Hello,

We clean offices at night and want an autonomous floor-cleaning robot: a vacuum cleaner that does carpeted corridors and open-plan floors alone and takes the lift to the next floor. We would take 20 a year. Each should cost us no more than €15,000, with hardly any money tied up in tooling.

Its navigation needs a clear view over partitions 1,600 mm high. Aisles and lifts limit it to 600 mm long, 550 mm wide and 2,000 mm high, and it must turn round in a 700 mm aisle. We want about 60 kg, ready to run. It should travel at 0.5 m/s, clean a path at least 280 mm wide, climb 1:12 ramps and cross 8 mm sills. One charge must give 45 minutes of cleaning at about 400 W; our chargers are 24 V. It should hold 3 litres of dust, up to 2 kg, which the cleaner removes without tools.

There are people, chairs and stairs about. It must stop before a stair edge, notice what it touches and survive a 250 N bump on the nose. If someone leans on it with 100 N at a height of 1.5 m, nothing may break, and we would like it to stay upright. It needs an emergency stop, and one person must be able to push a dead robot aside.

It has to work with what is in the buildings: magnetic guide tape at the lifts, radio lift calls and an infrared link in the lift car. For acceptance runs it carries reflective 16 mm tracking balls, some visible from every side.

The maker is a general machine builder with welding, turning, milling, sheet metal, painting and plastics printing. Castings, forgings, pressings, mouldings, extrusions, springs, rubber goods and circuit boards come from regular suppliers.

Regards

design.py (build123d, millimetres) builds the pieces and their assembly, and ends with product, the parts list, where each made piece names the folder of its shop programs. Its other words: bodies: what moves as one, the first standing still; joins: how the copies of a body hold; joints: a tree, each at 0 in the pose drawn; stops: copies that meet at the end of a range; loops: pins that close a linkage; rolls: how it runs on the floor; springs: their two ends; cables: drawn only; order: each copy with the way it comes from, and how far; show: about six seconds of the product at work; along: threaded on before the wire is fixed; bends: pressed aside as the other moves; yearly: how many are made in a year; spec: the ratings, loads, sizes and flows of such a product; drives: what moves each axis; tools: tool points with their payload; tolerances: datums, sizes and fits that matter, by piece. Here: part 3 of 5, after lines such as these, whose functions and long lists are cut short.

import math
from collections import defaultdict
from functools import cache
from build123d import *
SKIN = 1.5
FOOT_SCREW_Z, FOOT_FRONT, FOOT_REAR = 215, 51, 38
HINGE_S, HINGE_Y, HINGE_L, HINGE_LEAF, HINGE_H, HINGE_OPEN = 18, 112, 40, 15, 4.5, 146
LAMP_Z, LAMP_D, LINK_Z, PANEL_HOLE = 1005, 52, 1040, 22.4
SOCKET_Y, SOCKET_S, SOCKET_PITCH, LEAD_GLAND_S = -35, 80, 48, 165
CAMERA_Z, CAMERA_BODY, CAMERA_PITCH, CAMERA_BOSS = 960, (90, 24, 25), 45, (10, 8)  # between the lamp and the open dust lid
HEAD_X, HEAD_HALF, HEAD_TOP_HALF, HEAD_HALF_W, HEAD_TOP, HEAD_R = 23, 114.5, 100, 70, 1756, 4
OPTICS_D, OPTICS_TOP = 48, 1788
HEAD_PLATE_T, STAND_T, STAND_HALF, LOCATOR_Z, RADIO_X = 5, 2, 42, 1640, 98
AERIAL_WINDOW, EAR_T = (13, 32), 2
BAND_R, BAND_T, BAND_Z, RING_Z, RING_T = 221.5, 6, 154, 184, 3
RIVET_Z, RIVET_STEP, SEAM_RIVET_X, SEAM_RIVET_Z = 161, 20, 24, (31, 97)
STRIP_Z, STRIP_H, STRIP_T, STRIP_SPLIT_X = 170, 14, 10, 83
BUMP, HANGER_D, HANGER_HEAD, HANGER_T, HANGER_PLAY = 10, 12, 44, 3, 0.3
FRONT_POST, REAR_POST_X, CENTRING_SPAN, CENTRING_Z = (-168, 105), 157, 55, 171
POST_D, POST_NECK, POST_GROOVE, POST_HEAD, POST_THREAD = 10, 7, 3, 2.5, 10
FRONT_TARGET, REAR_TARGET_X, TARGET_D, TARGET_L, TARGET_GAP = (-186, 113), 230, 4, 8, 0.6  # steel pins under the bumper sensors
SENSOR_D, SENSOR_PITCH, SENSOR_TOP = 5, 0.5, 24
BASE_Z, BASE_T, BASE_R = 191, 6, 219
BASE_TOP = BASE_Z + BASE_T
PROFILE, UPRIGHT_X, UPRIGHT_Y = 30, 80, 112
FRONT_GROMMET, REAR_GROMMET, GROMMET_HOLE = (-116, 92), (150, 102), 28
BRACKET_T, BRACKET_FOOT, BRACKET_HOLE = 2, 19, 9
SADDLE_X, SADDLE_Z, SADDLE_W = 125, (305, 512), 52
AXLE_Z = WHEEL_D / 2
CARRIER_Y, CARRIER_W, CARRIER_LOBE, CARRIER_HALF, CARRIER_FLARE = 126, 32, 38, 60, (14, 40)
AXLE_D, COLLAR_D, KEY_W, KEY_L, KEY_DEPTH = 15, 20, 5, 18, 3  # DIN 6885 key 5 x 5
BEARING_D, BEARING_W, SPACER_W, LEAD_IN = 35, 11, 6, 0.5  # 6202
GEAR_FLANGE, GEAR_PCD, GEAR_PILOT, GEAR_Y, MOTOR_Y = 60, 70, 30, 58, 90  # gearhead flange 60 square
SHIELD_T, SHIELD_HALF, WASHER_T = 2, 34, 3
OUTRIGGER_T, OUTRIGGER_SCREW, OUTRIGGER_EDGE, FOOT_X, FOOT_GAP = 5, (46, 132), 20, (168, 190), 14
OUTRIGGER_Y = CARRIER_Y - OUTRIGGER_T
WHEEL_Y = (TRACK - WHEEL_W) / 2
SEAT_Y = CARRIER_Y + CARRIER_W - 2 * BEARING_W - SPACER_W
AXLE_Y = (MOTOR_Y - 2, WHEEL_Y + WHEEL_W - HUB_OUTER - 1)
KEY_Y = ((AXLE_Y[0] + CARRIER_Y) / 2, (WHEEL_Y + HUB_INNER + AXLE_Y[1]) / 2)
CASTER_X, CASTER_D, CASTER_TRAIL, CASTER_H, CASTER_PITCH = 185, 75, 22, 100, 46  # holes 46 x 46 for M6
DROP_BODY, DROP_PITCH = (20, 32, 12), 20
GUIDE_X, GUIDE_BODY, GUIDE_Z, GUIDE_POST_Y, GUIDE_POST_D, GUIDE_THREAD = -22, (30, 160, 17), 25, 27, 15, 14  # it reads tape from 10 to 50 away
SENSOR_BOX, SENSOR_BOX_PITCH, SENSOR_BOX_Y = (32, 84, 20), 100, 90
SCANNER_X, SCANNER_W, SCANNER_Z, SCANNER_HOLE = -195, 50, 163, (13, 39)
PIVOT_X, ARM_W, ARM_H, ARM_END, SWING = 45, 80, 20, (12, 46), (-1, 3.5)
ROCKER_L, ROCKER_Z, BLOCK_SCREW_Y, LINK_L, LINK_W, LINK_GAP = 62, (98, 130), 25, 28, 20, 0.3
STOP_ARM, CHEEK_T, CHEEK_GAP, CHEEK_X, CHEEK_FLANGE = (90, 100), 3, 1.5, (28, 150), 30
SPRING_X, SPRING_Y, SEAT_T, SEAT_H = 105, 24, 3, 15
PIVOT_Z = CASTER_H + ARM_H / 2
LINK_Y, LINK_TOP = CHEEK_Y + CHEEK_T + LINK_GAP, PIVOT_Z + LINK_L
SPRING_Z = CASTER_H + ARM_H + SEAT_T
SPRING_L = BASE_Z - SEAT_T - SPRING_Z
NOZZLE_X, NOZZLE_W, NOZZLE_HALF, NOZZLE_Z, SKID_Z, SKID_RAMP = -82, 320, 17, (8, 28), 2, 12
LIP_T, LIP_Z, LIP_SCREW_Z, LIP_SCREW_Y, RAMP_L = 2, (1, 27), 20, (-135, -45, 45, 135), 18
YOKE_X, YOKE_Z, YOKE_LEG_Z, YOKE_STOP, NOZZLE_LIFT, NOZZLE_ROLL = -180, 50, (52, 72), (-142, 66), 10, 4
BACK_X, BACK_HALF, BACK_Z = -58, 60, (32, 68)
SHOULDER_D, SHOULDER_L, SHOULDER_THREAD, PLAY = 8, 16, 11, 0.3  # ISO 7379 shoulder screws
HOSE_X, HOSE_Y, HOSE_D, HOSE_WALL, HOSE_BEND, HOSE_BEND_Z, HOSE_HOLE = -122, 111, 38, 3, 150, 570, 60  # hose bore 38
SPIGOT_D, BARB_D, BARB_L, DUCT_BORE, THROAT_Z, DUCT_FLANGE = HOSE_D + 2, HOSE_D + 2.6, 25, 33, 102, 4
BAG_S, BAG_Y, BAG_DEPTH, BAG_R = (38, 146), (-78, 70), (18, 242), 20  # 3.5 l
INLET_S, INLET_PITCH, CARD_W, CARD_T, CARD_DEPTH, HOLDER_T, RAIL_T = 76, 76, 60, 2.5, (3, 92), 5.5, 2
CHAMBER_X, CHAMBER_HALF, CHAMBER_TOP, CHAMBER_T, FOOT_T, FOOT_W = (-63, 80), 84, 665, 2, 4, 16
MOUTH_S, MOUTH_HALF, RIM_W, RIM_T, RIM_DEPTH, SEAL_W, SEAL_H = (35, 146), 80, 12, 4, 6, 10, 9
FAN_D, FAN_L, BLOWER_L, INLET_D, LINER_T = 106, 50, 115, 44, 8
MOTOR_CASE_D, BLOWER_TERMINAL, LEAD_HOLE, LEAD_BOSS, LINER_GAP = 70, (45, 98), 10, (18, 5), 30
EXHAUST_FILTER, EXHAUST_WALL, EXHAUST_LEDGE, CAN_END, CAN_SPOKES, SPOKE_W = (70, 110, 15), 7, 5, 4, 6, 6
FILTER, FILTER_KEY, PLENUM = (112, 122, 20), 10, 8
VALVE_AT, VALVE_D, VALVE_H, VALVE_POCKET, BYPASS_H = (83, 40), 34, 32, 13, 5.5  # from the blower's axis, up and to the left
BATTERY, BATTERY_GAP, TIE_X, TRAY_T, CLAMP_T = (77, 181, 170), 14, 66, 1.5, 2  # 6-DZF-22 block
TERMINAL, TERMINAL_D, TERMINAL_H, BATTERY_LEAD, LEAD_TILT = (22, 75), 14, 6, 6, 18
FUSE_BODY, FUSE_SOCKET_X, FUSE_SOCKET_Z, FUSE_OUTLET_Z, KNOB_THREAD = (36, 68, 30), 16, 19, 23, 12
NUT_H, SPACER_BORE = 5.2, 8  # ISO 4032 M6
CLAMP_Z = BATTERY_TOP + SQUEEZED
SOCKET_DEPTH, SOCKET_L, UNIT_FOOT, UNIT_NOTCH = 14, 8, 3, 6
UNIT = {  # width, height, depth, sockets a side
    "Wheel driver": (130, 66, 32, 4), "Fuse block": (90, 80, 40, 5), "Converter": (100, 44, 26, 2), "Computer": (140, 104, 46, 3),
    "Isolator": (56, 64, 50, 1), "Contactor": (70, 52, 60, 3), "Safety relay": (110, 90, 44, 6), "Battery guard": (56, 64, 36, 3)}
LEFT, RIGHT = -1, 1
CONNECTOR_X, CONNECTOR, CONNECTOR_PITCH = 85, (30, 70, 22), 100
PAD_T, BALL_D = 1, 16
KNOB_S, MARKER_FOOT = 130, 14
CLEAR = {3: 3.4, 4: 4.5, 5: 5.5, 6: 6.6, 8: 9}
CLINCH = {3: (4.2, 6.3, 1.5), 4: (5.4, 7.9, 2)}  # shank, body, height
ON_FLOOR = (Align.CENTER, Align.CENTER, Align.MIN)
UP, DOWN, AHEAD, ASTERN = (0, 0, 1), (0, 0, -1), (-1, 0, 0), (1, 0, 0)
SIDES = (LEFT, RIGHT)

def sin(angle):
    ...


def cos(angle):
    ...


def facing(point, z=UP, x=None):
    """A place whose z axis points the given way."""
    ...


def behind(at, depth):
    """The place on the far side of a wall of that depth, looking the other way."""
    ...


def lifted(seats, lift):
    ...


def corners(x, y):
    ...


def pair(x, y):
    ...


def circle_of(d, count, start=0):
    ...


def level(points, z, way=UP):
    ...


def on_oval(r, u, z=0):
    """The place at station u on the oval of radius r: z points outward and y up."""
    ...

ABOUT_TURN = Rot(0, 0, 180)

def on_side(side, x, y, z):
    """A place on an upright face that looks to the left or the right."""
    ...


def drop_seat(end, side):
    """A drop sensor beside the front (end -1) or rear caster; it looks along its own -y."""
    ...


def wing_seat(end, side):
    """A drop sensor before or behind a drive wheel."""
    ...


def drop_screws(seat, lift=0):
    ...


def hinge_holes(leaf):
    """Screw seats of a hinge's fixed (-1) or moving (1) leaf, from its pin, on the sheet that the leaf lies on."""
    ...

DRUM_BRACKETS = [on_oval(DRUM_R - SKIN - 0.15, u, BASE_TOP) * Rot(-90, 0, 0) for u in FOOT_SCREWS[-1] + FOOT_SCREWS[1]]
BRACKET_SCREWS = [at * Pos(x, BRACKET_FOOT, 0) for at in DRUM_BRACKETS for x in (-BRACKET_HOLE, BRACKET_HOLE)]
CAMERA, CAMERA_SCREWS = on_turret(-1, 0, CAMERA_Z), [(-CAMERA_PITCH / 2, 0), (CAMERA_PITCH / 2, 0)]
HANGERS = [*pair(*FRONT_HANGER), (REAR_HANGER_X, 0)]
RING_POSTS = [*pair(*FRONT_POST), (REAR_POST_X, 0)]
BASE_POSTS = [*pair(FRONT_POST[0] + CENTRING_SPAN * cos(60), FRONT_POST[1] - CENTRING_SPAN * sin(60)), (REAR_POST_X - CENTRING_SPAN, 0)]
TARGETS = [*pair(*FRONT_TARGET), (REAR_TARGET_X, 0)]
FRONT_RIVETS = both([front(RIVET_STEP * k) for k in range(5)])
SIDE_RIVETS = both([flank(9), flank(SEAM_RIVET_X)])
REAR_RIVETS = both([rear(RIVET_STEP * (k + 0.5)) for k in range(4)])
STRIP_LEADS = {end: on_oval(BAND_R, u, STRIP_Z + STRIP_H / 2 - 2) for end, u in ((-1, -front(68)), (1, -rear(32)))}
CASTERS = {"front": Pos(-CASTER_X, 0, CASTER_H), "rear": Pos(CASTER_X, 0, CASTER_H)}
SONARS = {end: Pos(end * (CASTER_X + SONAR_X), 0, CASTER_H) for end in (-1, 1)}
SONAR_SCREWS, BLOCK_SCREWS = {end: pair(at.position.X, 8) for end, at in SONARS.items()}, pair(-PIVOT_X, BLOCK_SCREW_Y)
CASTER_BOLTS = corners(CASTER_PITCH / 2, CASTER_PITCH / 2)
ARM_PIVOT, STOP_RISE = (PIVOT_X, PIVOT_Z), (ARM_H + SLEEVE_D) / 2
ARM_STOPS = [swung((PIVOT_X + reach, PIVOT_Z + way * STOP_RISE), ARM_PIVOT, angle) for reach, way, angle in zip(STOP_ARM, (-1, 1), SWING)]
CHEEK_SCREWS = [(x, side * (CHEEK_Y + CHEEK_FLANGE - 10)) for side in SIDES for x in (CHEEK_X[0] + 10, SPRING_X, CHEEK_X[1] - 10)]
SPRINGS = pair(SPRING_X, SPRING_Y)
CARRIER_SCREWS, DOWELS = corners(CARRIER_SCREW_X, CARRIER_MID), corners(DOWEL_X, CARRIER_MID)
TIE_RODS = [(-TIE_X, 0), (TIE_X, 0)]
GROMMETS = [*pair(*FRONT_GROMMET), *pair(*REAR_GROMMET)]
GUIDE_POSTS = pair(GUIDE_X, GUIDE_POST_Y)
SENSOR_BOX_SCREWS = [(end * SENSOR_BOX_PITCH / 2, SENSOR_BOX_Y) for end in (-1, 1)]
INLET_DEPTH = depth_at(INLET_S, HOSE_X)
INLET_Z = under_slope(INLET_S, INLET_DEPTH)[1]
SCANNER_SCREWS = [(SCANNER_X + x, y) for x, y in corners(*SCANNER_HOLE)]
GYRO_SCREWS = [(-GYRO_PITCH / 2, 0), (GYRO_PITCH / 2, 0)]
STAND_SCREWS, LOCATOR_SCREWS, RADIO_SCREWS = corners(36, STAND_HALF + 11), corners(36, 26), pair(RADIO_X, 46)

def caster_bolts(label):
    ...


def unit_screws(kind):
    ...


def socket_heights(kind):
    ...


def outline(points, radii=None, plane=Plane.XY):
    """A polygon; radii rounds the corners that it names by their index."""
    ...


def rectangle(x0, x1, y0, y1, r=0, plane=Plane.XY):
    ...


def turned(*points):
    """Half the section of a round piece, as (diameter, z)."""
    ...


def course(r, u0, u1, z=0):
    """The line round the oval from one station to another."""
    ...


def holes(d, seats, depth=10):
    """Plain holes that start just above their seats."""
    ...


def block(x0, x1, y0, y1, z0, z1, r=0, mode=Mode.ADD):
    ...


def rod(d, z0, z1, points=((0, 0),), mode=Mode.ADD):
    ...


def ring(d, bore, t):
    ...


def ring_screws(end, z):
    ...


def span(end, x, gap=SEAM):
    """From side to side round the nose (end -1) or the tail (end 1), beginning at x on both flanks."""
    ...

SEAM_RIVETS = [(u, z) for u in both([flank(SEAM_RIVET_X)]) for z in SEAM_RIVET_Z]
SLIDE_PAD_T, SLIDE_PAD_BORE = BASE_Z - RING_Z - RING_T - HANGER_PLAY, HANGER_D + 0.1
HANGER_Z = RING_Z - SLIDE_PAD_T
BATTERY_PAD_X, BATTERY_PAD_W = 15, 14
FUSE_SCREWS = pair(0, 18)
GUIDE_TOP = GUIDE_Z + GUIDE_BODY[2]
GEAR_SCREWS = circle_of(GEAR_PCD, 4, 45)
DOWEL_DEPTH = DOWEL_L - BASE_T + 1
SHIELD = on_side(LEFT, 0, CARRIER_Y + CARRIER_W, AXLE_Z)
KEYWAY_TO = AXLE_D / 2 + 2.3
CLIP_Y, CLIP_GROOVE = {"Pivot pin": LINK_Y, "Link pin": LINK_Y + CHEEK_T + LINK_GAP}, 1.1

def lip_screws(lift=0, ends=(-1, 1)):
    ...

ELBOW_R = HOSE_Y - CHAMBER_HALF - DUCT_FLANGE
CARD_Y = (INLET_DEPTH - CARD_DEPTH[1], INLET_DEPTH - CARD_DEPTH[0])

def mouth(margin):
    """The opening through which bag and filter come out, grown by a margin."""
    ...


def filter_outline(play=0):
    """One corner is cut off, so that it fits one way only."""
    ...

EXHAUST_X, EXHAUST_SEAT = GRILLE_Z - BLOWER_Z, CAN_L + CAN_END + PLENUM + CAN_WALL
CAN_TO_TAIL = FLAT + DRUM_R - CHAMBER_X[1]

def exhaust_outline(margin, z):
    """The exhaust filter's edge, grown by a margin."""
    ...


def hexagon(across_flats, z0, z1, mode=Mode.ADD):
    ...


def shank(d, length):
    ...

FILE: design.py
def countersunk_screw(d, length):
    with BuildPart() as p:
        revolve(turned((0, 0), (2.24 * d, 0), (d, -0.62 * d), *shank(d, length)[1:]), Axis.Z)
        hexagon({6: 4, 8: 5}[d], -0.44 * d, 0, Mode.SUBTRACT)
    return p.part


def make_tapping_screw():
    with BuildPart() as p:
        revolve(turned((0, 2.4), (3.6, 2.4), (5.5, 1.4), (5.5, 0), (2.9, 0), (2.9, -7.2), (0.6, -9.5), (0, -9.5)), Axis.Z)
    return p.part


def rivet(grip):
    with BuildPart() as p:
        revolve(turned((0, 1.8), (3.4, 1.2), (5.2, 0), (3, 0), (3, -grip), (5.2, -grip), (3.4, -grip - 1.2), (0, -grip - 1.8)), Axis.Z)
    return p.part


def nut(d, across_flats, high):
    with BuildPart() as p:
        hexagon(across_flats, 0, high)
        rod(d, 0, high, mode=Mode.SUBTRACT)
    return p.part


def make_lock_nut():
    with BuildPart() as p:
        add(nut(6, 10, NUT_H))
        revolve(turned((6, NUT_H), (9.4, NUT_H), (9.4, 6.3), (8, 7), (6, 7)), Axis.Z)
    return p.part


def clinch_nut(d):
    neck, body, high = CLINCH[d]
    with BuildPart() as p:
        revolve(turned((d, -0.9), (neck, -0.9), (neck, 0), (body, 0), (body, high), (d, high)), Axis.Z)
    return p.part


def insert(d, length):
    with BuildPart() as p:
        revolve(turned((d, 0), (d + 1, 0), (d + 1, -length), (d, -length)), Axis.Z)
    return p.part


def make_shoulder_screw():
    with BuildPart() as p:
        thread = [(d, z - SHOULDER_L) for d, z in shank(6, SHOULDER_THREAD)]
        revolve(turned((0, 5.5), (12, 5.5), (13, 5), (13, 0), (SHOULDER_D - 0.03, 0), (SHOULDER_D - 0.03, -SHOULDER_L), *thread), Axis.Z)
        hexagon(4, 2.2, 5.5, Mode.SUBTRACT)
    return p.part


def dowel(d, length):
    with BuildPart() as p:
        revolve(turned((0, 0), (0.8 * d, 0), (d, 0.1 * d), (d, length - 0.1 * d), (0.8 * d, length), (0, length)), Axis.Z)
    return p.part


def clip(d, groove, gap):
    """A circlip or E-clip, open toward x."""
    with BuildPart() as p:
        add(ring(d, groove, 1))
        block(0, d, -gap / 2, gap / 2, 0, 1, mode=Mode.SUBTRACT)
    return p.part


TIE_L = 200


def make_tie_rod():
    with BuildPart() as p:
        revolve(turned((0, 0), *shank(6, TIE_L)), Axis.Z)
    return p.part


def make_key():
    with BuildPart() as p:
        with BuildSketch():
            SlotOverall(KEY_L - 0.1, KEY_W)
        extrude(amount=KEY_W)
    return p.part


def magnet(d, t):
    with BuildPart() as p:
        rod(d, 0, t)
    return p.part


def grommet(t):
    with BuildPart() as p:
        bore, lip_d = GROMMET_HOLE - 4, GROMMET_HOLE + 4
        revolve(turned((bore, 1.5), (lip_d, 1.5), (lip_d, 0), (GROMMET_HOLE, 0), (GROMMET_HOLE, -t), (lip_d, -t), (lip_d, -t - 1.5), (bore, -t - 1.5)), Axis.Z)
    return p.part


def make_lead_bush():
    with BuildPart() as p:
        revolve(turned((3.4, -0.1), (6, -0.1), (6, -BAND_T - 0.05), (9, -BAND_T - 0.05), (9, -BAND_T - 1.5), (3.4, -BAND_T - 1.5)), Axis.Z)
    return p.part


def make_can_bush():
    """Seals the blower's lead in the can; it is pushed in from outside."""
    bore, seat, t = LEAD_HOLE - 4, LEAD_HOLE + 0.5, LEAD_BOSS[1]
    with BuildPart() as p:
        revolve(turned((bore, 2), (LEAD_HOLE + 5, 2), (LEAD_HOLE + 5, 0), (seat, 0), (seat, -t), (LEAD_HOLE - 1, -t - 1.5), (bore, -t - 1.5)), Axis.Z)
    return p.part


def make_wire_saddle():
    half = SADDLE_W / 2
    with BuildPart() as p:
        extrude(rectangle(-half, half, 0, SADDLE_W, 6, Plane.XZ), 5, both=True)
        extrude(rectangle(UNIT_FOOT - half, half - UNIT_FOOT, UNIT_FOOT, SADDLE_W - UNIT_FOOT, 3, Plane.XZ), 5, both=True, mode=Mode.SUBTRACT)
        block(-4.5, 4.5, -5, 5, half, SADDLE_W, mode=Mode.SUBTRACT)
        holes(CLEAR[4], [Pos(0, 0, UNIT_FOOT)])
    return p.part


def make_lid_switch():
    with BuildPart() as p:
        block(-6.5, 6.5, -3, 3, -7, 0, 1)
    return p.part


def make_gland():
    with BuildPart() as p:
        revolve(turned((10, -10), (16, -10), (16, 0), (17, 0), (17, 6), (19, 6), (19, 15), (14, 20), (10, 20)), Axis.Z)
        hexagon(19, 0, 3.5)
        rod(10, 0, 4, mode=Mode.SUBTRACT)
    return p.part

def make_fixed_leaf():
    """The hinge's pin is its y axis; a lug stops the other leaf when it is open."""
    half, back = HINGE_L / 2, -HINGE_H
    leaf_top = [(x * cos(HINGE_OPEN) + sin(HINGE_OPEN), x * sin(HINGE_OPEN) - cos(HINGE_OPEN)) for x in (4, 7)]
    with BuildPart() as p:
        block(-HINGE_LEAF, -3.2, -half, half, back, back + 2, 1)
        for side in SIDES:
            extrude(outline([(-4, back), (-1, back), (-1, 0), (-4, back + 2)], plane=Plane.XZ.offset(side * half)), 10, dir=(0, side, 0))
            with Locations(facing((0, side * half, 0), (0, -side, 0))):
                Cylinder(3, 10, align=ON_FLOOR)
        Cylinder(1.5, HINGE_L, rotation=(90, 0, 0))
        extrude(outline([(-3.3, back + 1), (-3.3, leaf_top[0][1] - 1), *leaf_top, (leaf_top[1][0], back + 1)], plane=Plane.XZ), 4, both=True)
        holes(CLEAR[3], [at * Pos(0, 0, 2) for at in hinge_holes(-1)])
    return p.part


def make_moving_leaf():
    half, back = HINGE_L / 2, SKIN - HINGE_H
    with BuildPart() as p:
        block(3.2, HINGE_LEAF, -half, half, back, back + 2, 1)
        block(0, 5, 10.1 - half, half - 10.1, back, back + 2)
        Cylinder(3, HINGE_L - 20.2, rotation=(90, 0, 0))
        Cylinder(1.55, HINGE_L, rotation=(90, 0, 0), mode=Mode.SUBTRACT)
        holes(CLEAR[3], [at * Pos(0, 0, 2) for at in hinge_holes(1)])
    return p.part


def make_gearhead():
    """On the axle, z outward from the robot's middle."""
    half = GEAR_FLANGE / 2
    with BuildPart() as p:
        block(-half, half, -half, half, GEAR_Y + 2, CARRIER_Y, 4)
        rod(GEAR_PILOT - 0.02, CARRIER_Y, CARRIER_Y + 2)
        rod(21.1, GEAR_Y, CARRIER_Y + 2, mode=Mode.SUBTRACT)
        rod(44.2, MOTOR_Y - 6.1, MOTOR_Y + 6.1, mode=Mode.SUBTRACT)
        holes(5, level(GEAR_SCREWS, CARRIER_Y), 14)
    return p.part


def make_gearhead_output():
    with BuildPart() as p:
        rod(21, GEAR_Y, CARRIER_Y)
        rod(44, MOTOR_Y - 6, MOTOR_Y + 6)  # its wheel
        rod(AXLE_D, GEAR_Y, CARRIER_Y, mode=Mode.SUBTRACT)
        block(0, KEYWAY_TO - 0.2, -KEY_W / 2, KEY_W / 2, GEAR_Y, CARRIER_Y, mode=Mode.SUBTRACT)
    return p.part


MOTOR_D, MOTOR_L, BRAKE_L, ENCODER_L, MOTOR_PLUG = 52, 92, 34, 22, 40
LEVER_L, LEVER_W, LEVER_SWING, LEVER_STOP = 38, 8, 60, (18, 4)
LEVER_FLAG, BRAKE_SWITCH = 13, (11, 16, 7)
BRAKE_SWITCH_X = (LEVER_FLAG + TARGET_GAP, LEVER_FLAG + TARGET_GAP + BRAKE_SWITCH[0])


def make_wheel_motor():
    with BuildPart() as p:
        block(-28, 28, -28, 28, 0, 8, 6)
        rod(MOTOR_D, 8, MOTOR_L)
    return p.part


def motor_end(d, length, plug):
    """A brake or encoder housing with a keyed socket on top (x)."""
    with BuildPart() as p:
        rod(d, 0, length)
        block(0, MOTOR_PLUG, -plug / 2, plug / 2, (length - plug) / 2, (length + plug) / 2)
    return p.part


def make_motor_brake():
    """Its release lever turns on a stud between two pins."""
    r, pin = LEVER_STOP
    angle = LEVER_SWING / 2 + math.degrees(math.asin((LEVER_W + pin) / 2 / r))
    with BuildPart() as p:
        add(motor_end(MOTOR_D, BRAKE_L, 16))
        rod(8, BRAKE_L, BRAKE_L + 6.2)
        rod(12, BRAKE_L + 6.2, BRAKE_L + 8)
        rod(pin, BRAKE_L, BRAKE_L + 6, pair(-r * cos(angle), r * sin(angle)))
    return p.part


def make_brake_lever():
    """Its cam lifts the brake and stays there, so that a dead robot can be pushed; a hand reaches it through the rear arch."""
    with BuildPart() as p:
        rod(18, 0.1, 6.1)
        block(-LEVER_L, 0, -LEVER_W / 2, LEVER_W / 2, 0.1, 6.1, 2)
        block(-LEVER_L, 14 - LEVER_L, -LEVER_W / 2, LEVER_W / 2, 6.1, 18, 2)
        extrude(rectangle(0, LEVER_FLAG, -3, 3, 1, Plane.XY.offset(0.1)).rotate(Axis.Z, LEVER_SWING / 2), 6, dir=UP)  # its flag
        rod(8.1, 0, 7, mode=Mode.SUBTRACT)
    return p.part


def make_brake_switch():
    """On the brake's end face. It is on only while the lever is home and its flag stands before it."""
    with BuildPart() as p:
        block(*BRAKE_SWITCH_X, -BRAKE_SWITCH[1] / 2, BRAKE_SWITCH[1] / 2, 0, BRAKE_SWITCH[2], 1)
    return p.part


def make_caster_plate():
    with BuildPart() as p:
        block(-30, 30, -30, 30, -3, 0, 6)
        rod(44, -8, -3)
        rod(12, -16, -8)
        rod(20, -18, -16)
        holes(CLEAR[6], level(CASTER_BOLTS, 0))
    return p.part


CASTER_AXLE = facing((CASTER_TRAIL, 0, CASTER_D / 2 - CASTER_H), (0, 1, 0), ASTERN)


def make_caster_fork():
    x, _, z = CASTER_AXLE.position
    with BuildPart() as p:
        rod(46, -15.9, -8.1)
        for side in SIDES:
            leg = outline([(-16, -12), (16, -12), (x + 16, z - 9), (x - 8, z - 9)], {2: 8, 3: 8}, Plane.XZ.offset(side * 13.5))
            extrude(leg, 2.5, dir=(0, -side, 0))
        with Locations(CASTER_AXLE):
            Cylinder(4, 34)
        rod(12.1, -16, -8, mode=Mode.SUBTRACT)
    return p.part


def make_caster_core():
    half = [(8.1, 13.4), (18, 13.4), (20, 7), (54, 7), (56, 12), (CASTER_D - 11, 12)]
    with BuildPart() as p:
        revolve(turned(*half, *[(d, -z) for d, z in half[::-1]]), Axis.Z)
    return p.part


def make_caster_tyre():
    with BuildPart() as p:
        r = CASTER_D / 2
        revolve(outline([(r - 5.5, -12), (r, -12), (r, 12), (r - 5.5, 12)], {1: 4, 2: 4}, Plane.XZ), Axis.Z)
    return p.part


def make_sonar():
    with BuildPart() as p:
        block(-7, 7, -14, 14, -20, 0, 2)
        holes(3, level(pair(0, 8), 0), 8)
    return p.part


GUIDE_SINK = 8


def make_guide_sensor():
    w, length, high = GUIDE_BODY
    with BuildPart() as p:
        block(-w / 2, w / 2, -length / 2, length / 2, 0, high, 3)
        holes(CLEAR[6], level(pair(0, GUIDE_POST_Y), high), high)
        holes(12, level(pair(0, GUIDE_POST_Y), 0, DOWN), GUIDE_SINK)
    return p.part


def make_drop_sensor():
    w, length, high = DROP_BODY
    with BuildPart() as p:
        block(-w / 2, w / 2, -length / 2, length / 2, 0, high, 2)
        with Locations((-4.5, -length / 2, high / 2), (4.5, -length / 2, high / 2)):
            Cylinder(3.5, 3, rotation=(90, 0, 0))
        holes(CLEAR[3], drop_screws(Pos(), high), high)
    return p.part


TARGET_TOP = RING_Z + RING_T + 3
SENSOR_TIP = BASE_TOP - TARGET_TOP - TARGET_GAP


def make_bumper_sensor():
    """It lets go when its pin has moved 2, before a wall meets the drum at 6.5."""
    with BuildPart() as p:
        revolve(turned((0, -SENSOR_TIP), (SENSOR_D, -SENSOR_TIP), (SENSOR_D, SENSOR_TOP - 5), (4, SENSOR_TOP - 5), (4, SENSOR_TOP), (0, SENSOR_TOP)), Axis.Z)
    return p.part


def eared_box(w, length, high, pitch):
    """A box with two screw ears along y."""
    with BuildPart() as p:
        block(-w / 2, w / 2, -length / 2, length / 2, 0, high, 3)
        block(-7, 7, -pitch / 2 - 6, pitch / 2 + 6, 0, EAR_T, 3)
        holes(CLEAR[4], level(pair(0, pitch / 2), EAR_T))
    return p.part


PLUG_NOSE, PLUG_GRIP = 14, 24


def make_shell_socket():
    w, length, high = CONNECTOR
    with BuildPart() as p:
        add(eared_box(w, length, high, CONNECTOR_PITCH))
        block(4 - w / 2, w / 2 - 4, 4 - length / 2, length / 2 - 4, high - PLUG_NOSE - 1, high, 3, Mode.SUBTRACT)
    return p.part


def make_shell_plug():
    w, length, high = CONNECTOR
    with BuildPart() as p:
        block(3.98 - w / 2, w / 2 - 3.98, 3.98 - length / 2, length / 2 - 3.98, high - PLUG_NOSE, high, 3)
        block(-w / 2, w / 2, -length / 2, length / 2, high, high + PLUG_GRIP, 3)
    return p.part


SCANNER_H = 41


def make_scanner_body():
    with BuildPart() as p:
        block(-SCANNER_W / 2, SCANNER_W / 2, -SCANNER_W / 2, SCANNER_W / 2, 0, SCANNER_H, 3)
        holes(3, level(pair(0, 16), 0, DOWN), 8)
    return p.part


def make_scanner_optics():
    with BuildPart() as p:
        revolve(turned((0, 0), (42, 0), (42, 4), (38, 4), (41, 18), (43, 18), (43, 23), (0, 23)), Axis.Z)
    return p.part


LOCATOR_H = HEAD_TOP - 8 - LOCATOR_Z


def make_locator():
    with BuildPart() as p:
        block(-50, 50, -45, 45, 0, LOCATOR_H, 8)
        rod(16, -10, 0)
        holes(20.1, [Pos(0, 0, LOCATOR_H)], 20)
        holes(4, level(LOCATOR_SCREWS, 0, DOWN))
    return p.part


def make_locator_head():
    high = OPTICS_TOP - LOCATOR_Z - LOCATOR_H
    with BuildPart() as p:
        revolve(turned((0, -20), (20, -20), (20, 0.2), (OPTICS_D, 0.2), (OPTICS_D, high - 1.5), (OPTICS_D - 3, high), (0, high)), Axis.Z)
        holes(16, [facing((0, OPTICS_D / 2, high - 15), (0, 1, 0))], 3)
    return p.part


def make_lamp_base():
    with BuildPart() as p:
        revolve(turned((0, -26), (22, -26), (22, 0), (LAMP_D - 4, 0), (LAMP_D - 4, 11), (0, 11)), Axis.Z)
    return p.part


def make_lamp_lens():
    r = LAMP_D / 2
    with BuildPart() as p:
        revolve(outline([(0, 11), (r, 11), (r, 43), (0, 43)], {2: r - 1}, Plane.XZ), Axis.Z)
    return p.part


def make_lift_link():
    with BuildPart() as p:
        revolve(turned((0, -22), (8, -22), (8, 0), (11, 0), (11, 2), (7, 4), (0, 4)), Axis.Z)
    return p.part


def make_depth_camera():
    """On the turret's front; its socket looks in through the sheet."""
    w, high, depth = CAMERA_BODY
    with BuildPart() as p:
        block(-w / 2, w / 2, -high / 2, high / 2, 0, depth, 5)
        rod(CAMERA_BOSS[0], -CAMERA_BOSS[1], 0)
        holes(3, level(CAMERA_SCREWS, 0, DOWN), 8)
        holes(14, level([(-25, 0), (25, 0)], depth), 1)  # its two eyes
    return p.part


def make_stop_switch():
    with BuildPart() as p:
        revolve(turned((0, -36), (20, -36), (20, -14), (22, -14), (22, 0), (44, 0), (44, 1), (30, 1), (30, 10), (0, 10)), Axis.Z)
    return p.part


def make_stop_mushroom():
    with BuildPart() as p:
        revolve(outline([(0, 10), (10, 10), (10, 17), (20, 17), (20, 28), (0, 28)], {4: 7}, Plane.XZ), Axis.Z)
    return p.part


def make_reset_button():
    with BuildPart() as p:
        revolve(turned((0, -36), (20, -36), (20, -14), (22, -14), (22, 0), (29, 0), (29, 6), (22, 6), (22, 5), (0, 5)), Axis.Z)
    return p.part


def make_battery_socket():
    with BuildPart() as p:
        block(-15, 15, -SOCKET_PITCH / 2 - 5, SOCKET_PITCH / 2 + 5, 0, 3, 4)
        rod(23, -16, 0)
        rod(28, 3, 30)
        block(-6, 6, -9, 9, 14, 30, 3, Mode.SUBTRACT)
        holes(CLEAR[3], level(pair(0, SOCKET_PITCH / 2), 3))
    return p.part


PLUG_OUTLET = 48


def make_battery_plug():
    with BuildPart() as p:
        block(-6.02, 6.02, -9.02, 9.02, 15, 30, 3)
        block(-14, 14, -14, 14, 30, 58, 6)
        with Locations(facing((14, 0, PLUG_OUTLET), ASTERN)):
            Cylinder(7, 6, align=ON_FLOOR)
    return p.part


def make_marker():
    with BuildPart() as p:
        revolve(turned((0, 0), (MARKER_FOOT, 0), (MARKER_FOOT, 1.5), (6, 3.5), (0, 3.5)), Axis.Z)
        with Locations((0, 0, BALL_D / 2 + 1.5)):
            Sphere(BALL_D / 2)
    return p.part


def make_lid_knob():
    """A marker with a thread, by which the lid is lifted."""
    with BuildPart() as p:
        add(make_marker())
        holes(3, [facing((0, 0, 0), DOWN)], 9)
    return p.part


def contact_strip(end):
    u0, u1 = span(end, STRIP_SPLIT_X)
    start = Plane(on_oval(BAND_R, u0, STRIP_Z) * Rot(0, -90, 0))
    with BuildPart() as p:
        section = outline([(0, 0), (STRIP_T, 0), (STRIP_T, STRIP_H), (0, STRIP_H)], {1: 5.5, 2: 5.5}, start)
        sweep(section, course(BAND_R, u0, u1, STRIP_Z))
    return p.part


def make_battery():
    w, length, high = BATTERY
    with BuildPart() as p:
        block(-w / 2, w / 2, -length / 2, length / 2, 0, high, 3)
        rod(TERMINAL_D, high, high + TERMINAL_H, pair(*TERMINAL))
    return p.part


def make_terminal_boot():
    """Grips a battery's post and covers it and the lead's lug; the lead leaves along x."""
    grip, sleeve = TERMINAL_D - 0.4, facing((0, 0, TERMINAL_H), (cos(LEAD_TILT), 0, sin(LEAD_TILT)))
    with BuildPart() as p:
        revolve(turned((0, 0), (22, 0), (22, 14), (18, 16), (0, 16)), Axis.Z)
        with Locations(sleeve):
            Cylinder(BATTERY_LEAD / 2 + 2, 22, align=ON_FLOOR)
            Cylinder(BATTERY_LEAD / 2, 22, align=ON_FLOOR, mode=Mode.SUBTRACT)
        revolve(turned((0, 0), (grip, 0), (grip, TERMINAL_H - 2), (17, TERMINAL_H - 2), (17, 14), (0, 14)), Axis.Z, mode=Mode.SUBTRACT)
    return p.part


def make_hand_nut():
    """Plastic all over: it caps the tie rod, and no tool comes near the posts. Its knurl is left off"""
    with BuildPart() as p:
        revolve(turned((6, 0), (14, 0), (14, 6), (25, 7), (25, 15), (23, 16), (0, 16), (0, KNOB_THREAD), (6, KNOB_THREAD)), Axis.Z)
    return p.part


def make_main_fuse():
    """Each battery's two leads plug into one side of it. It joins them in series, with a fuse for each."""
    w, length, high = FUSE_BODY
    with BuildPart() as p:
        block(-w / 2, w / 2, -length / 2, length / 2, 0, high, 4)
        block(-10, 10, -22, 22, high, high + 6, 3)
        for _, y in pair(0, FUSE_SOCKET_X):
            block(-w / 2 - SOCKET_L, w / 2 + SOCKET_L, y - 6, y + 6, FUSE_SOCKET_Z - 6, FUSE_SOCKET_Z + 6)
        block(-8, 8, -length / 2 - SOCKET_L, 0, FUSE_OUTLET_Z - 6, FUSE_OUTLET_Z + 6)
        holes(4, level(FUSE_SCREWS, 0, DOWN), 9)
    return p.part


def panel_unit(kind):
    """A control unit with two screw feet that are reached from the front, and keyed sockets along both sides."""
    w, h, depth, _ = UNIT[kind]
    with BuildPart() as p:
        block(-w / 2, w / 2, -h / 2, h / 2, 0, depth, 2)
        for y in socket_heights(kind):
            block(-w / 2 - SOCKET_L, w / 2 + SOCKET_L, y - 6, y + 6, SOCKET_DEPTH - 6, SOCKET_DEPTH + 6)
        if kind in ("Computer", "Wheel driver", "Converter"):  # cooling fins
            for k in range(int(w // 12) - 1):
                block(10 - w / 2 + 12 * k, 17 - w / 2 + 12 * k, -h / 2, h / 2, depth - 5, depth, mode=Mode.SUBTRACT)
        if kind == "Fuse block":  # blade fuses
            for x, y in [(x, y) for x in (-14, 14) for y in (-21, -7, 7, 21)]:
                block(x - 9, x + 9, y - 3, y + 3, depth, depth + 8)
        if kind == "Isolator":  # its handle
            rod(40, depth, depth + 8)
            block(-24, 24, -5, 5, depth + 8, depth + 24, 3)
        for x, y in unit_screws(kind):
            block(x - UNIT_NOTCH, x + UNIT_NOTCH, y - UNIT_NOTCH, y + UNIT_NOTCH, UNIT_FOOT, depth, mode=Mode.SUBTRACT)
        holes(CLEAR[4], level(unit_screws(kind), UNIT_FOOT))
    return p.part


HOSE_TOP = INLET_Z - ELBOW_R - 3


def make_hose():
    """Its lower cuff is stretched by 5% over the nozzle's spigot, goes with it, and pulls off by hand to clear a clog."""
    angle = math.degrees(math.acos(1 - HOSE_Y / 2 / HOSE_BEND))
    rise = HOSE_BEND * sin(angle)
    low, middle, high = (0, HOSE_BEND_Z - 2 * rise), (HOSE_Y / 2, HOSE_BEND_Z - rise), (HOSE_Y, HOSE_BEND_Z)
    with BuildPart() as p:
        with BuildLine(Plane.YZ) as way:
            Line((0, THROAT_Z), low)
            RadiusArc(low, middle, HOSE_BEND)
            RadiusArc(middle, high, -HOSE_BEND)
            Line(high, (HOSE_Y, HOSE_TOP))
        with BuildSketch(Plane.XY.offset(THROAT_Z)):
            Circle(HOSE_D / 2 + HOSE_WALL)
            Circle(HOSE_D / 2, mode=Mode.SUBTRACT)
        sweep(path=way.line)
    return p.part


def make_hose_clip():
    with BuildPart() as p:
        add(ring(HOSE_D + 2 * HOSE_WALL + 1.6, HOSE_D + 2 * HOSE_WALL, 9))
        block(-HOSE_D / 2 - 11, -HOSE_D / 2 - 3.3, -9, 9, 0, 9, 2)
    return p.part


def make_dust_bag():
    """About the inlet, with y toward the lid. Its card has a sponge ring, and a finger hole by which it is drawn out."""
    (x0, x1), (z0, z1), (y1, y0) = [s - INLET_S for s in BAG_S], [y - CHAMBER_HALF for y in BAG_Y], [INLET_DEPTH - depth for depth in BAG_DEPTH]
    card = -CHAMBER_T - HOLDER_T
    with BuildPart() as p:
        for skin, mode in ((0, Mode.ADD), (1, Mode.SUBTRACT)):
            extrude(rectangle(x0 + skin, x1 - skin, z0 + skin, z1 - skin, BAG_R - skin, Plane.XZ.offset(-y0 - skin)), y1 - y0 - 2 * skin, dir=(0, 1, 0), mode=mode)
        block(-CARD_W / 2, CARD_W / 2, *CARD_Y, card - CARD_T, card, 5)
        rod(HOSE_D + 8, z1 - 1, card + 0.6)
        rod(HOSE_D - 2, z1 - 2, card + 1, mode=Mode.SUBTRACT)
        holes(14, [Pos(0, CARD_Y[1] - 10, card)], CARD_T)
    return p.part


def make_lid_gasket():
    """A hollow D section, squeezed by a third with 30 N/m: it seals with the rim 2 high or low, and lifts the lid with 1.2 N m against the magnet's 3."""
    edge = (RIM_W - SEAL_W) / 2
    with BuildPart() as p:
        extrude(mouth(edge + SEAL_W), SEAL_H, dir=DOWN)
        extrude(mouth(edge), SEAL_H, dir=DOWN, mode=Mode.SUBTRACT)
        fillet(p.edges().group_by(Axis.Z)[0], 3)
    return p.part


def make_relief_valve():
    """Lets in air to cool the blower when hose, bag or filter is blocked, and reports it. The blower draws 4 kPa at work and 6.5 sealed; it opens at 5."""
    with BuildPart() as p:
        revolve(turned((16, -10), (22, -10), (22, 0), (VALVE_D, 0), (VALVE_D, VALVE_H - 4), (26, VALVE_H), (0, VALVE_H), (0, 8), (16, 8)), Axis.Z)
        holes(8, [facing((x, y, 17), (x, y, 0)) for x, y in circle_of(VALVE_D, 6)], 5)
    return p.part


def make_filter():
    high, wide, thick = FILTER
    face = -PLENUM - thick
    with BuildPart() as p:
        extrude(filter_outline(0.2), thick, dir=DOWN)
        for k in range(12):  # pleats
            y = (k - 5.5) * 8
            extrude(outline([(y - 3.5, face), (y + 3.5, face), (y, -PLENUM - 3)], plane=Plane.YZ), high / 2 - 6, both=True, mode=Mode.SUBTRACT)
        block(-2, 2, 8 - wide / 2, wide / 2 - 8, face - 16, -PLENUM)  # its grip
    return p.part


def make_exhaust_filter():
    """Catches the carbon of the motor's brushes. It draws out by its grip once the grille is off."""
    high, wide, thick = EXHAUST_FILTER
    face = EXHAUST_SEAT + thick
    with BuildPart() as p:
        extrude(exhaust_outline(0.2, EXHAUST_SEAT), thick, dir=UP)
        for k in range(12):  # pleats
            y = (k - 5.5) * 8
            extrude(outline([(y - 3, face), (y + 3, face), (y, EXHAUST_SEAT + 3)], plane=Plane.YZ.offset(EXHAUST_X)), high / 2 - 6, both=True, mode=Mode.SUBTRACT)
        block(EXHAUST_X - 20, EXHAUST_X + 20, -1, 1, face, CAN_TO_TAIL - 0.2)  # its grip
    return p.part


def make_blower():
    reach, middle = BLOWER_TERMINAL
    with BuildPart() as p:
        revolve(turned((36, 0), (FAN_D - 6, 0), (FAN_D, 3), (FAN_D, FAN_L), (MOTOR_CASE_D, FAN_L), (MOTOR_CASE_D, BLOWER_L), (30, BLOWER_L), (30, BLOWER_L + 9), (0, BLOWER_L + 9),
                       (0, BLOWER_L - 5), (8.1, BLOWER_L - 5), (8.1, 26), (MOTOR_CASE_D, 26), (MOTOR_CASE_D, FAN_L - 3), (FAN_D - 3, FAN_L - 3), (FAN_D - 3, 4), (FAN_D - 7, 2), (36, 2)), Axis.Z)
        holes(14, level(circle_of(87, 12, 15), FAN_L), 4)
        block(-8, 8, -reach, -30, middle - 7, middle + 7)
    return p.part


def make_blower_impeller():
    with BuildPart() as p:
        rod(8, 12, BLOWER_L - 5)
        rod(92, 22, 25.8)
        with PolarLocations(32, 9):
            Box(27, 1.5, 44, rotation=(0, 0, 25))
        block(-60, 60, -60, 60, -30, 4, mode=Mode.SUBTRACT)
    return p.part


# ---------------------------------------------------------------- where each copy stands, in the order of assembly

# All screws of the drive modules, casters, bumper, nozzle and frame go in with medium-strength threadlocker.
AT, BODIES, JOINS, ORDER = defaultdict(list), {"frame": []}, [], []


def way_of(at):
    return [round(v, 5) for v in Plane(at).z_dir]


def copy(piece, at, body="frame"):
    AT[piece].append(at)
    name = f"{piece}-{len(AT[piece])}"
    BODIES.setdefault(body, []).append(name)
    return name


def step(steps, names, way, travel):
    steps.append({"put": list(names), "from": list(way), "travel": travel} if steps else {"put": list(names)})


def put(steps, piece, at=Location(), way=None, travel=60, body="frame", **joins):
    """One copy, which comes along its own z axis unless a way is given. joins: weld=, glue=, press= ... and the copies."""
    name = copy(piece, at, body)
    step(steps, [name], way or way_of(at), travel)
    for kind, others in joins.items():
        JOINS.extend([name, other, kind] for other in ([others] if isinstance(others, str) else others))
    return name


def put_all(steps, piece, seats, travel=25, body="frame", way=None, **joins):
    """Several copies; those that come the same way share a step."""
    names, by_way = [copy(piece, at, body) for at in seats], defaultdict(list)
    for name, at in zip(names, seats):
        by_way[tuple(way or way_of(at))].append(name)
        JOINS.extend([name, other, kind] for kind, other in joins.items())
    for direction, some in by_way.items():
        step(steps, some, direction, travel)
    return names


def put_unit(steps, parts, way, travel):
    """The parts of one bought unit, as (piece, place, body)."""
    names = [copy(*part) for part in parts]
    step(steps, names, way, travel)
    return names


def put_group(steps, name, group, way, travel):
    steps.append({"group": name, "steps": group})
    steps.append({"put": [f"@{name}"], "from": list(way), "travel": travel})


def clinch(steps, d, seats, depth, sheet, body="frame"):
    put_all(steps, f"Clinch nut M{d}", [behind(at, depth) for at in seats], 8, body, press=sheet)


def put_bushes(steps, x, piece, body="frame"):
    put_all(steps, "Pivot bush", [on_side(side, x, ARM_W / 2, PIVOT_Z) for side in SIDES], body=body, press=piece)


def build_frame():
    put(ORDER, "Base plate", Pos(0, 0, BASE_Z))
    put_all(ORDER, "Base grommet", level(GROMMETS, BASE_TOP))
    put_all(ORDER, "Upright", level(corners(UPRIGHT_X, UPRIGHT_Y), BASE_TOP))
    put_all(ORDER, "Cap screw M8x20", level(corners(UPRIGHT_X, UPRIGHT_Y), BASE_Z, DOWN))
    brackets = []
    for k, at in enumerate(DRUM_BRACKETS):
        group = []
        brackets.append(put(group, "Drum bracket", at))
        clinch(group, 4, [at * facing((0, 0, FOOT_SCREW_Z - BASE_TOP), (0, -1, 0))], BRACKET_T, brackets[-1])
        put_group(ORDER, f"drum bracket {k + 1}", group, UP, 40)
    put_all(ORDER, "Button screw M4x8", lifted(BRACKET_SCREWS, BRACKET_T))
    put(ORDER, "Gyro", facing((0, 0, BASE_Z), DOWN, (0, 1, 0)))
    put_all(ORDER, "Button screw M4x6", level(GYRO_SCREWS, BASE_Z - EAR_T, DOWN))
    put(ORDER, "Sensor box", facing((0, SENSOR_BOX_Y, BASE_Z), DOWN, (0, 1, 0)))
    put_all(ORDER, "Button screw M4x6", level(SENSOR_BOX_SCREWS, BASE_Z - EAR_T, DOWN))
    put_all(ORDER, "Sensor post", level(GUIDE_POSTS, GUIDE_TOP), way=DOWN)
    put_all(ORDER, "Countersunk screw M6x16", level(GUIDE_POSTS, BASE_TOP))
    group = []
    put_bushes(group, -PIVOT_X, put(group, "Pivot block"))
    put_group(ORDER, "pivot block", group, DOWN, 160)
    put_all(ORDER, "Countersunk screw M8x20", level(BLOCK_SCREWS, BASE_TOP))
    group, floor = [], Pos(SCANNER_X, 0, SCANNER_Z)
    put(group, "Scanner bracket", floor * Pos(0, 0, -SKIN))
    put_unit(group, [("Obstacle scanner", floor, "frame"), ("Scanner optics", floor * Pos(0, 0, SCANNER_H), "frame")], UP, 60)
    put_all(group, "Button screw M3x6", level(pair(SCANNER_X, 16), SCANNER_Z - SKIN, DOWN))
    put_group(ORDER, "scanner", group, UP, 60)
    put_all(ORDER, "Button screw M4x6", level(SCANNER_SCREWS, BASE_TOP + SKIN))


def build_bumper():
    group, body = [], "bumper"
    hoop = put(group, "Bumper ring", Pos(0, 0, RING_Z), body=body)
    put_all(group, "Dowel 4x8", level(TARGETS, TARGET_TOP - TARGET_L), body=body, press=hoop)
    for end, piece in ((-1, "Front band"), (1, "Rear band")):
        band = put(group, piece, way=DOWN, body=body)
        put(group, "Lead bush", STRIP_LEADS[end], way_of(behind(STRIP_LEADS[end], 0)), 12, body, press=band)  # a grommet, pushed in
        put_all(group, "Button screw M3x8", ring_screws(end, RING_Z + RING_T), body=body)
    put_all(group, "Ring post", level(RING_POSTS, RING_Z, DOWN), body=body)
    put_all(group, "Button screw M4x8", level(RING_POSTS, RING_Z + RING_T), body=body)
    skirts = [put(group, "Front skirt", way=DOWN, travel=40, body=body)]
    put_all(group, "Rivet 3x7.5", [on_oval(BAND_R + SKIN, u, RIVET_Z) for u in FRONT_RIVETS + SIDE_RIVETS], 12, body)
    half = []
    skirts.append(put(half, "Rear skirt", body=body))
    for side, turn in ((LEFT, Rot(0, 0, 0)), (RIGHT, Rot(180, 0, 0))):  # spot welded
        put(half, "Skirt strap", Pos(0, 0, sum(SEAM_RIVET_Z) / 2) * turn, (0, -side, 0), 20, body, weld=skirts[1])
    put_group(group, "rear skirt", half, DOWN, 180)
    put_all(group, "Rivet 3x7.5", [on_oval(BAND_R + SKIN, u, RIVET_Z) for u in REAR_RIVETS], 12, body)
    put_all(group, "Rivet 3x3", [on_oval(BAND_R + SKIN, u, z) for u, z in SEAM_RIVETS], 12, body)
    for side, turn in ((LEFT, Rot(0, 0, 0)), (RIGHT, ABOUT_TURN)):
        put(group, "Skirt trim", turn, DOWN, 30, body, glue=skirts)
    for end, piece, band in ((-1, "Front contact strip", "Front band-1"), (1, "Rear contact strip", "Rear band-1")):
        put(group, piece, way=UP, travel=30, body=body, glue=band)
    put_all(ORDER, "Base post", level(BASE_POSTS, BASE_Z, DOWN))
    put_all(ORDER, "Button screw M4x12", level(BASE_POSTS, BASE_TOP))
    put_all(group, "Slide pad", level(HANGERS, BASE_Z - SLIDE_PAD_T))
    put_all(group, "Slide pad", level(HANGERS, RING_Z, DOWN))
    put_all(group, "Bumper hanger", level(HANGERS, HANGER_Z), way=DOWN)
    put_group(ORDER, "bumper", group, DOWN, 60)
    put_all(ORDER, "Button screw M6x20", level(HANGERS, HANGER_Z - HANGER_T, DOWN))
    put_all(ORDER, "Bumper sensor", level(TARGETS, BASE_TOP))
    put_all(ORDER, "Thin nut M5", level(TARGETS, BASE_TOP), 35)
    springs = []
    for fixed, moving in zip(BASE_POSTS, RING_POSTS):
        a, b = Vector(*fixed, CENTRING_Z), Vector(*moving, CENTRING_Z)
        start = a - (b - a).normalized() * POST_NECK / 2
        name = put(ORDER, "Centring spring", facing(start, b - a), DOWN, 30)
        springs.append({"copy": name, "from": ["frame", list(start)], "to": [body, list(b + a - start)]})
    return springs


def put_drop_sensor(steps, seat, body="frame"):
    put(steps, "Drop sensor", seat, body=body)
    put_all(steps, "Button screw M3x16", drop_screws(seat, DROP_BODY[2]), body=body)


def put_caster(steps, label, body):
    at = CASTERS[label]
    return put_unit(steps, [("Caster plate", at, body), ("Caster fork", at, f"{label} fork"), ("Caster wheel", at * CASTER_AXLE, f"{label} caster"),
                            ("Caster tyre", at * CASTER_AXLE, f"{label} caster")], DOWN, 40)[3]


def put_pin(x, z, body="frame", piece="Pivot pin"):
    pin = put(ORDER, piece, on_side(RIGHT, x, 0, z), travel=2 * CLIP_Y[piece] + 10, body=body)
    put_all(ORDER, "E-clip", [facing((x, side * CLIP_Y[piece], z), (0, side, 0), UP) for side in SIDES], 14, body, DOWN, snap=pin)

def build_rear_caster():
    """The arm is hung on its pin, and a clamp draws its end up against the springs; then the lower stop goes in under it."""
    for side, hand in ((LEFT, "left"), (RIGHT, "right")):
        group = []
        put(group, f"Cheek {hand}")
        put_drop_sensor(group, drop_seat(1, side))
        put_group(ORDER, f"{hand} cheek", group, DOWN, 200)
    put_all(ORDER, "Button screw M5x8", level(CHEEK_SCREWS, BASE_Z - CHEEK_T, DOWN))
    put_all(ORDER, "Spring seat", level(SPRINGS, BASE_Z, DOWN))
    put_all(ORDER, "Cap screw M5x20", level(SPRINGS, BASE_Z - SEAT_H, DOWN), 30)
    springs = put_all(ORDER, "Wheel spring", level(SPRINGS, SPRING_Z), 30, way=DOWN)
    sleeve = lambda x, z: put(ORDER, "Stop sleeve", on_side(RIGHT, x, -ARM_W / 2 - 1, z), DOWN, 80)
    upper = sleeve(*ARM_STOPS[1])
    put_pin(*ARM_STOPS[1])
    group, body = [], "arm"
    arm = put(group, "Swing arm", body=body)
    put_bushes(group, PIVOT_X, arm, body)
    put_all(group, "Spring seat", level(SPRINGS, SPRING_Z - SEAT_T), body=body)
    put_all(group, "Cap screw M5x25", level(SPRINGS, SPRING_Z - SEAT_T + SEAT_H), 30, body)
    put(group, "Sonar", SONARS[1], DOWN, 30, body)
    put_all(group, "Button screw M3x25", level(SONAR_SCREWS[1], CASTER_H + ARM_H), 30, body)
    tyre = put_caster(group, "rear", body)
    put_all(group, "Button screw M6x16", [behind(seat, 3) for seat in caster_bolts("rear")], 110, body)
    put_group(ORDER, "swing arm", group, DOWN, 150)
    put_pin(*ARM_PIVOT)
    lower = sleeve(*ARM_STOPS[0])
    put_pin(*ARM_STOPS[0])
    return {"tyre": tyre, "stops": dict(zip(SWING, ([arm, lower], [arm, upper]))),
            "springs": [{"copy": name, "from": [body, [x, y, SPRING_Z]], "to": ["frame", [x, y, SPRING_Z + SPRING_L]]} for name, (x, y) in zip(springs, SPRINGS)]}


def build_front_caster():
    group, body = [], "rocker"
    put(group, "Caster rocker", body=body)
    put(group, "Sonar", SONARS[-1], DOWN, 30, body)
    put_all(group, "Button screw M3x8", level(SONAR_SCREWS[-1], CASTER_H + CHEEK_T), 100, body)
    tyre = put_caster(group, "front", body)
    put_all(group, "Button screw M6x16", [behind(seat, 3) for seat in caster_bolts("front")], 110, body)
    put_all(group, "Lock nut M6", lifted(caster_bolts("front"), CHEEK_T), 100, body)
    for side in SIDES:
        put_drop_sensor(group, drop_seat(-1, side), body)
    put_group(ORDER, "caster rocker", group, DOWN, 200)
    put_pin(-PIVOT_X, PIVOT_Z, body)
    put_all(ORDER, "Caster link", [facing((0, side * LINK_Y, PIVOT_Z + LINK_L / 2), (0, side, 0), UP) for side in SIDES], body="links")  # greased
    put_pin(0, LINK_TOP, body, "Link pin")
    put_pin(0, PIVOT_Z, "arm", "Link pin")
    return tyre


def build_drive(side, label):
    """A carrier with its axle, gearmotor, wheel, drop sensors and outrigger."""
    group, wheel, out, back = [], f"{label} wheel", (0, side, 0), (0, -side, 0)
    at = lambda y, x=0: on_side(side, x, y, AXLE_Z)
    outer = CARRIER_Y + CARRIER_W
    carrier = put(group, "Wheel carrier", facing((0, side * CARRIER_Y, AXLE_Z), out, UP))
    put_all(group, "Dowel 6x16", level([(x, y) for x, y in DOWELS if y * side > 0], BASE_Z - DOWEL_DEPTH), press=carrier)
    rings = put_unit(group, [("Bearing outer ring", at(SEAT_Y), "frame"), ("Bearing inner ring", at(SEAT_Y), wheel)], out, 40)
    put(group, "Outer spacer", at(SEAT_Y + BEARING_W))
    put(group, "Inner spacer", at(SEAT_Y + BEARING_W), body=wheel)
    rings += put_unit(group, [("Bearing outer ring", at(outer - BEARING_W), "frame"), ("Bearing inner ring", at(outer - BEARING_W), wheel)], out, 40)
    axle = put(group, "Axle", at(0), travel=100, body=wheel, press=rings[1::2])
    put(group, "Circlip", at(SEAT_Y - 1), back, 50, wheel, snap=axle)
    put_all(group, "Key", [at(y, AXLE_D / 2 - KEY_DEPTH) * Rot(0, 90, 0) for y in KEY_Y], 10, wheel, press=axle)
    motor = lambda x: facing((GEAR_FLANGE / 2 + x, side * MOTOR_Y, AXLE_Z), ASTERN, UP)
    tail = motor(MOTOR_L + ENCODER_L + BRAKE_L)
    unit = put_unit(group, [("Gearhead", at(0), "frame"), ("Gearhead output", at(0), wheel), ("Wheel motor", motor(0), "frame"),
                            ("Motor encoder", motor(MOTOR_L), "frame"), ("Motor brake", motor(MOTOR_L + ENCODER_L), "frame"),
                            ("Brake lever", tail * Rot(0, 0, -LEVER_SWING / 2), f"{label} lever"), ("Brake switch", tail, "frame")], back, 90)
    put(group, "Bearing shield", SHIELD if side == LEFT else ABOUT_TURN * SHIELD)
    put_all(group, "Cap screw M5x45", [at(outer + SHIELD_T) * Pos(x, y) for x, y in GEAR_SCREWS], 50)
    for end in (-1, 1):
        put_drop_sensor(group, wing_seat(end, side))
    shod = []
    hub = put(shod, "Wheel hub", at(WHEEL_Y), body=wheel)
    tyre = put(shod, "Tyre", at(WHEEL_Y), body=wheel, overmould=hub)
    put_group(group, f"{label} wheel", shod, out, 40)
    put(group, "End washer", at(AXLE_Y[1] + 1), body=wheel)
    put(group, "Button screw M6x12", at(AXLE_Y[1] + 1 + WASHER_T), body=wheel)
    put(group, "Outrigger", on_side(LEFT, 0, OUTRIGGER_Y if side == LEFT else -CARRIER_Y, 0), UP, 100)
    put_all(group, "Cap screw M8x20", [on_side(-side, end * OUTRIGGER_SCREW[0], -OUTRIGGER_Y, OUTRIGGER_SCREW[1]) for end in (-1, 1)])
    put_group(ORDER, f"{label} drive", group, DOWN, 200)
    put_all(ORDER, "Cap screw M8x20", level([(x, y) for x, y in CARRIER_SCREWS if y * side > 0], BASE_TOP))
    return {"by": unit[:2], "tyre": tyre, "brake": [unit[5], unit[4]], "lever at": (tail * Pos(0, 0, 3)).position}


def build_nozzle():
    group, at, body = [], Pos(NOZZLE_X, 0, 0), "nozzle"
    back = facing((BACK_X, 0, YOKE_Z), ASTERN)
    put(group, "Insert M6", back, body=body, press=put(group, "Nozzle", at, body=body))
    seats = {end: at * facing((end * NOZZLE_HALF, 0, 0), (end, 0, 0), (0, end, 0)) for end in (-1, 1)}
    put(group, "Front lip", seats[-1], body=body)
    put(group, "Nozzle ramp", at, AHEAD, body=body)
    put(group, "Rear lip", seats[1], body=body)
    put(group, "Lip clamp", seats[1] * Pos(0, 0, LIP_T), body=body)
    put_all(group, "Tapping screw", [at * seat for seat in lip_screws(LIP_T + SKIN)], 30, body)
    put(group, "Nozzle yoke", way=UP, travel=100, body="yoke")
    put(group, "Shoulder screw", back * Pos(0, 0, SHOULDER_L), travel=30, body=body)
    ORDER.extend([{"group": "nozzle", "steps": group}, {"put": ["@nozzle"], "path": [[0, 0, -32], [20, 0, 0], [0, 0, -120]]}])  # round the front caster
    inward = lambda x, z: [on_side(-side, x, SHOULDER_L - OUTRIGGER_Y, z) for side in SIDES]
    put_all(ORDER, "Shoulder screw", inward(YOKE_X, YOKE_Z), 30)
    return put_all(ORDER, "Shoulder screw", inward(*YOKE_STOP), 30)[0]


def put_guide_sensor():
    put(ORDER, "Guide sensor", Pos(GUIDE_X, 0, GUIDE_Z), DOWN, 30)
    put_all(ORDER, "Button screw M6x20", level(GUIDE_POSTS, GUIDE_Z + GUIDE_SINK, DOWN), 35)


LENGTHWISE = Rot(0, 0, 90)


def build_battery_tray():
    floor = BASE_TOP + TRAY_T
    put(ORDER, "Battery tray", Pos(0, 0, BASE_TOP) * LENGTHWISE)
    put_all(ORDER, "Tie rod", level(TIE_RODS, BASE_Z - 8 + TIE_L))
    put_all(ORDER, "Nut M6", level(TIE_RODS, BASE_Z, DOWN))
    put_all(ORDER, "Nut M6", level(TIE_RODS, floor), 200)
    put_all(ORDER, "Battery spacer", level(TIE_RODS, floor + NUT_H), 200)


def put_batteries():
    """They lie side by side. With only the rear shell and their clamp off, each lifts over the tray's rim and draws out astern.

    Its leads and boots go on at the bench, and stay on it."""
    for name, turn in (("right battery", LENGTHWISE), ("left battery", ABOUT_TURN * LENGTHWISE)):
        group, at = [], turn * Pos((BATTERY[0] + BATTERY_GAP) / 2, 0, BASE_TOP + TRAY_T)
        battery = put(group, "Battery", at)
        put_all(group, "Terminal boot", [at * facing((x, y, BATTERY[2]), UP, (0, -y, 0)) for x, y in pair(*TERMINAL)], press=battery)
        ORDER.extend([{"group": name, "steps": group}, {"put": [f"@{name}"], "path": [[0, 0, 45], [350, 0, 0]]}])
    group, at = [], Pos(0, 0, CLAMP_Z) * LENGTHWISE
    clamp = put(group, "Battery clamp", at)
    put(group, "Main fuse", at * Pos(0, 0, CLAMP_T))
    put_all(group, "Button screw M4x8", [behind(at * Pos(x, y), 0) for x, y in FUSE_SCREWS])
    put_all(group, "Battery pad", [at * Pos(end * BATTERY_PAD_X, 0) for end in (-1, 1)], way=DOWN, glue=clamp)
    ORDER.extend([{"group": "battery clamp", "steps": group}, {"put": ["@battery clamp"], "path": [[0, 0, 22], [300, 0, 0]]}])
    ORDER.append({"put": [copy("Hand nut M6", seat) for seat in level(TIE_RODS, CLAMP_Z + CLAMP_T)], "path": [[0, 0, 45], [350, 0, 0]]})
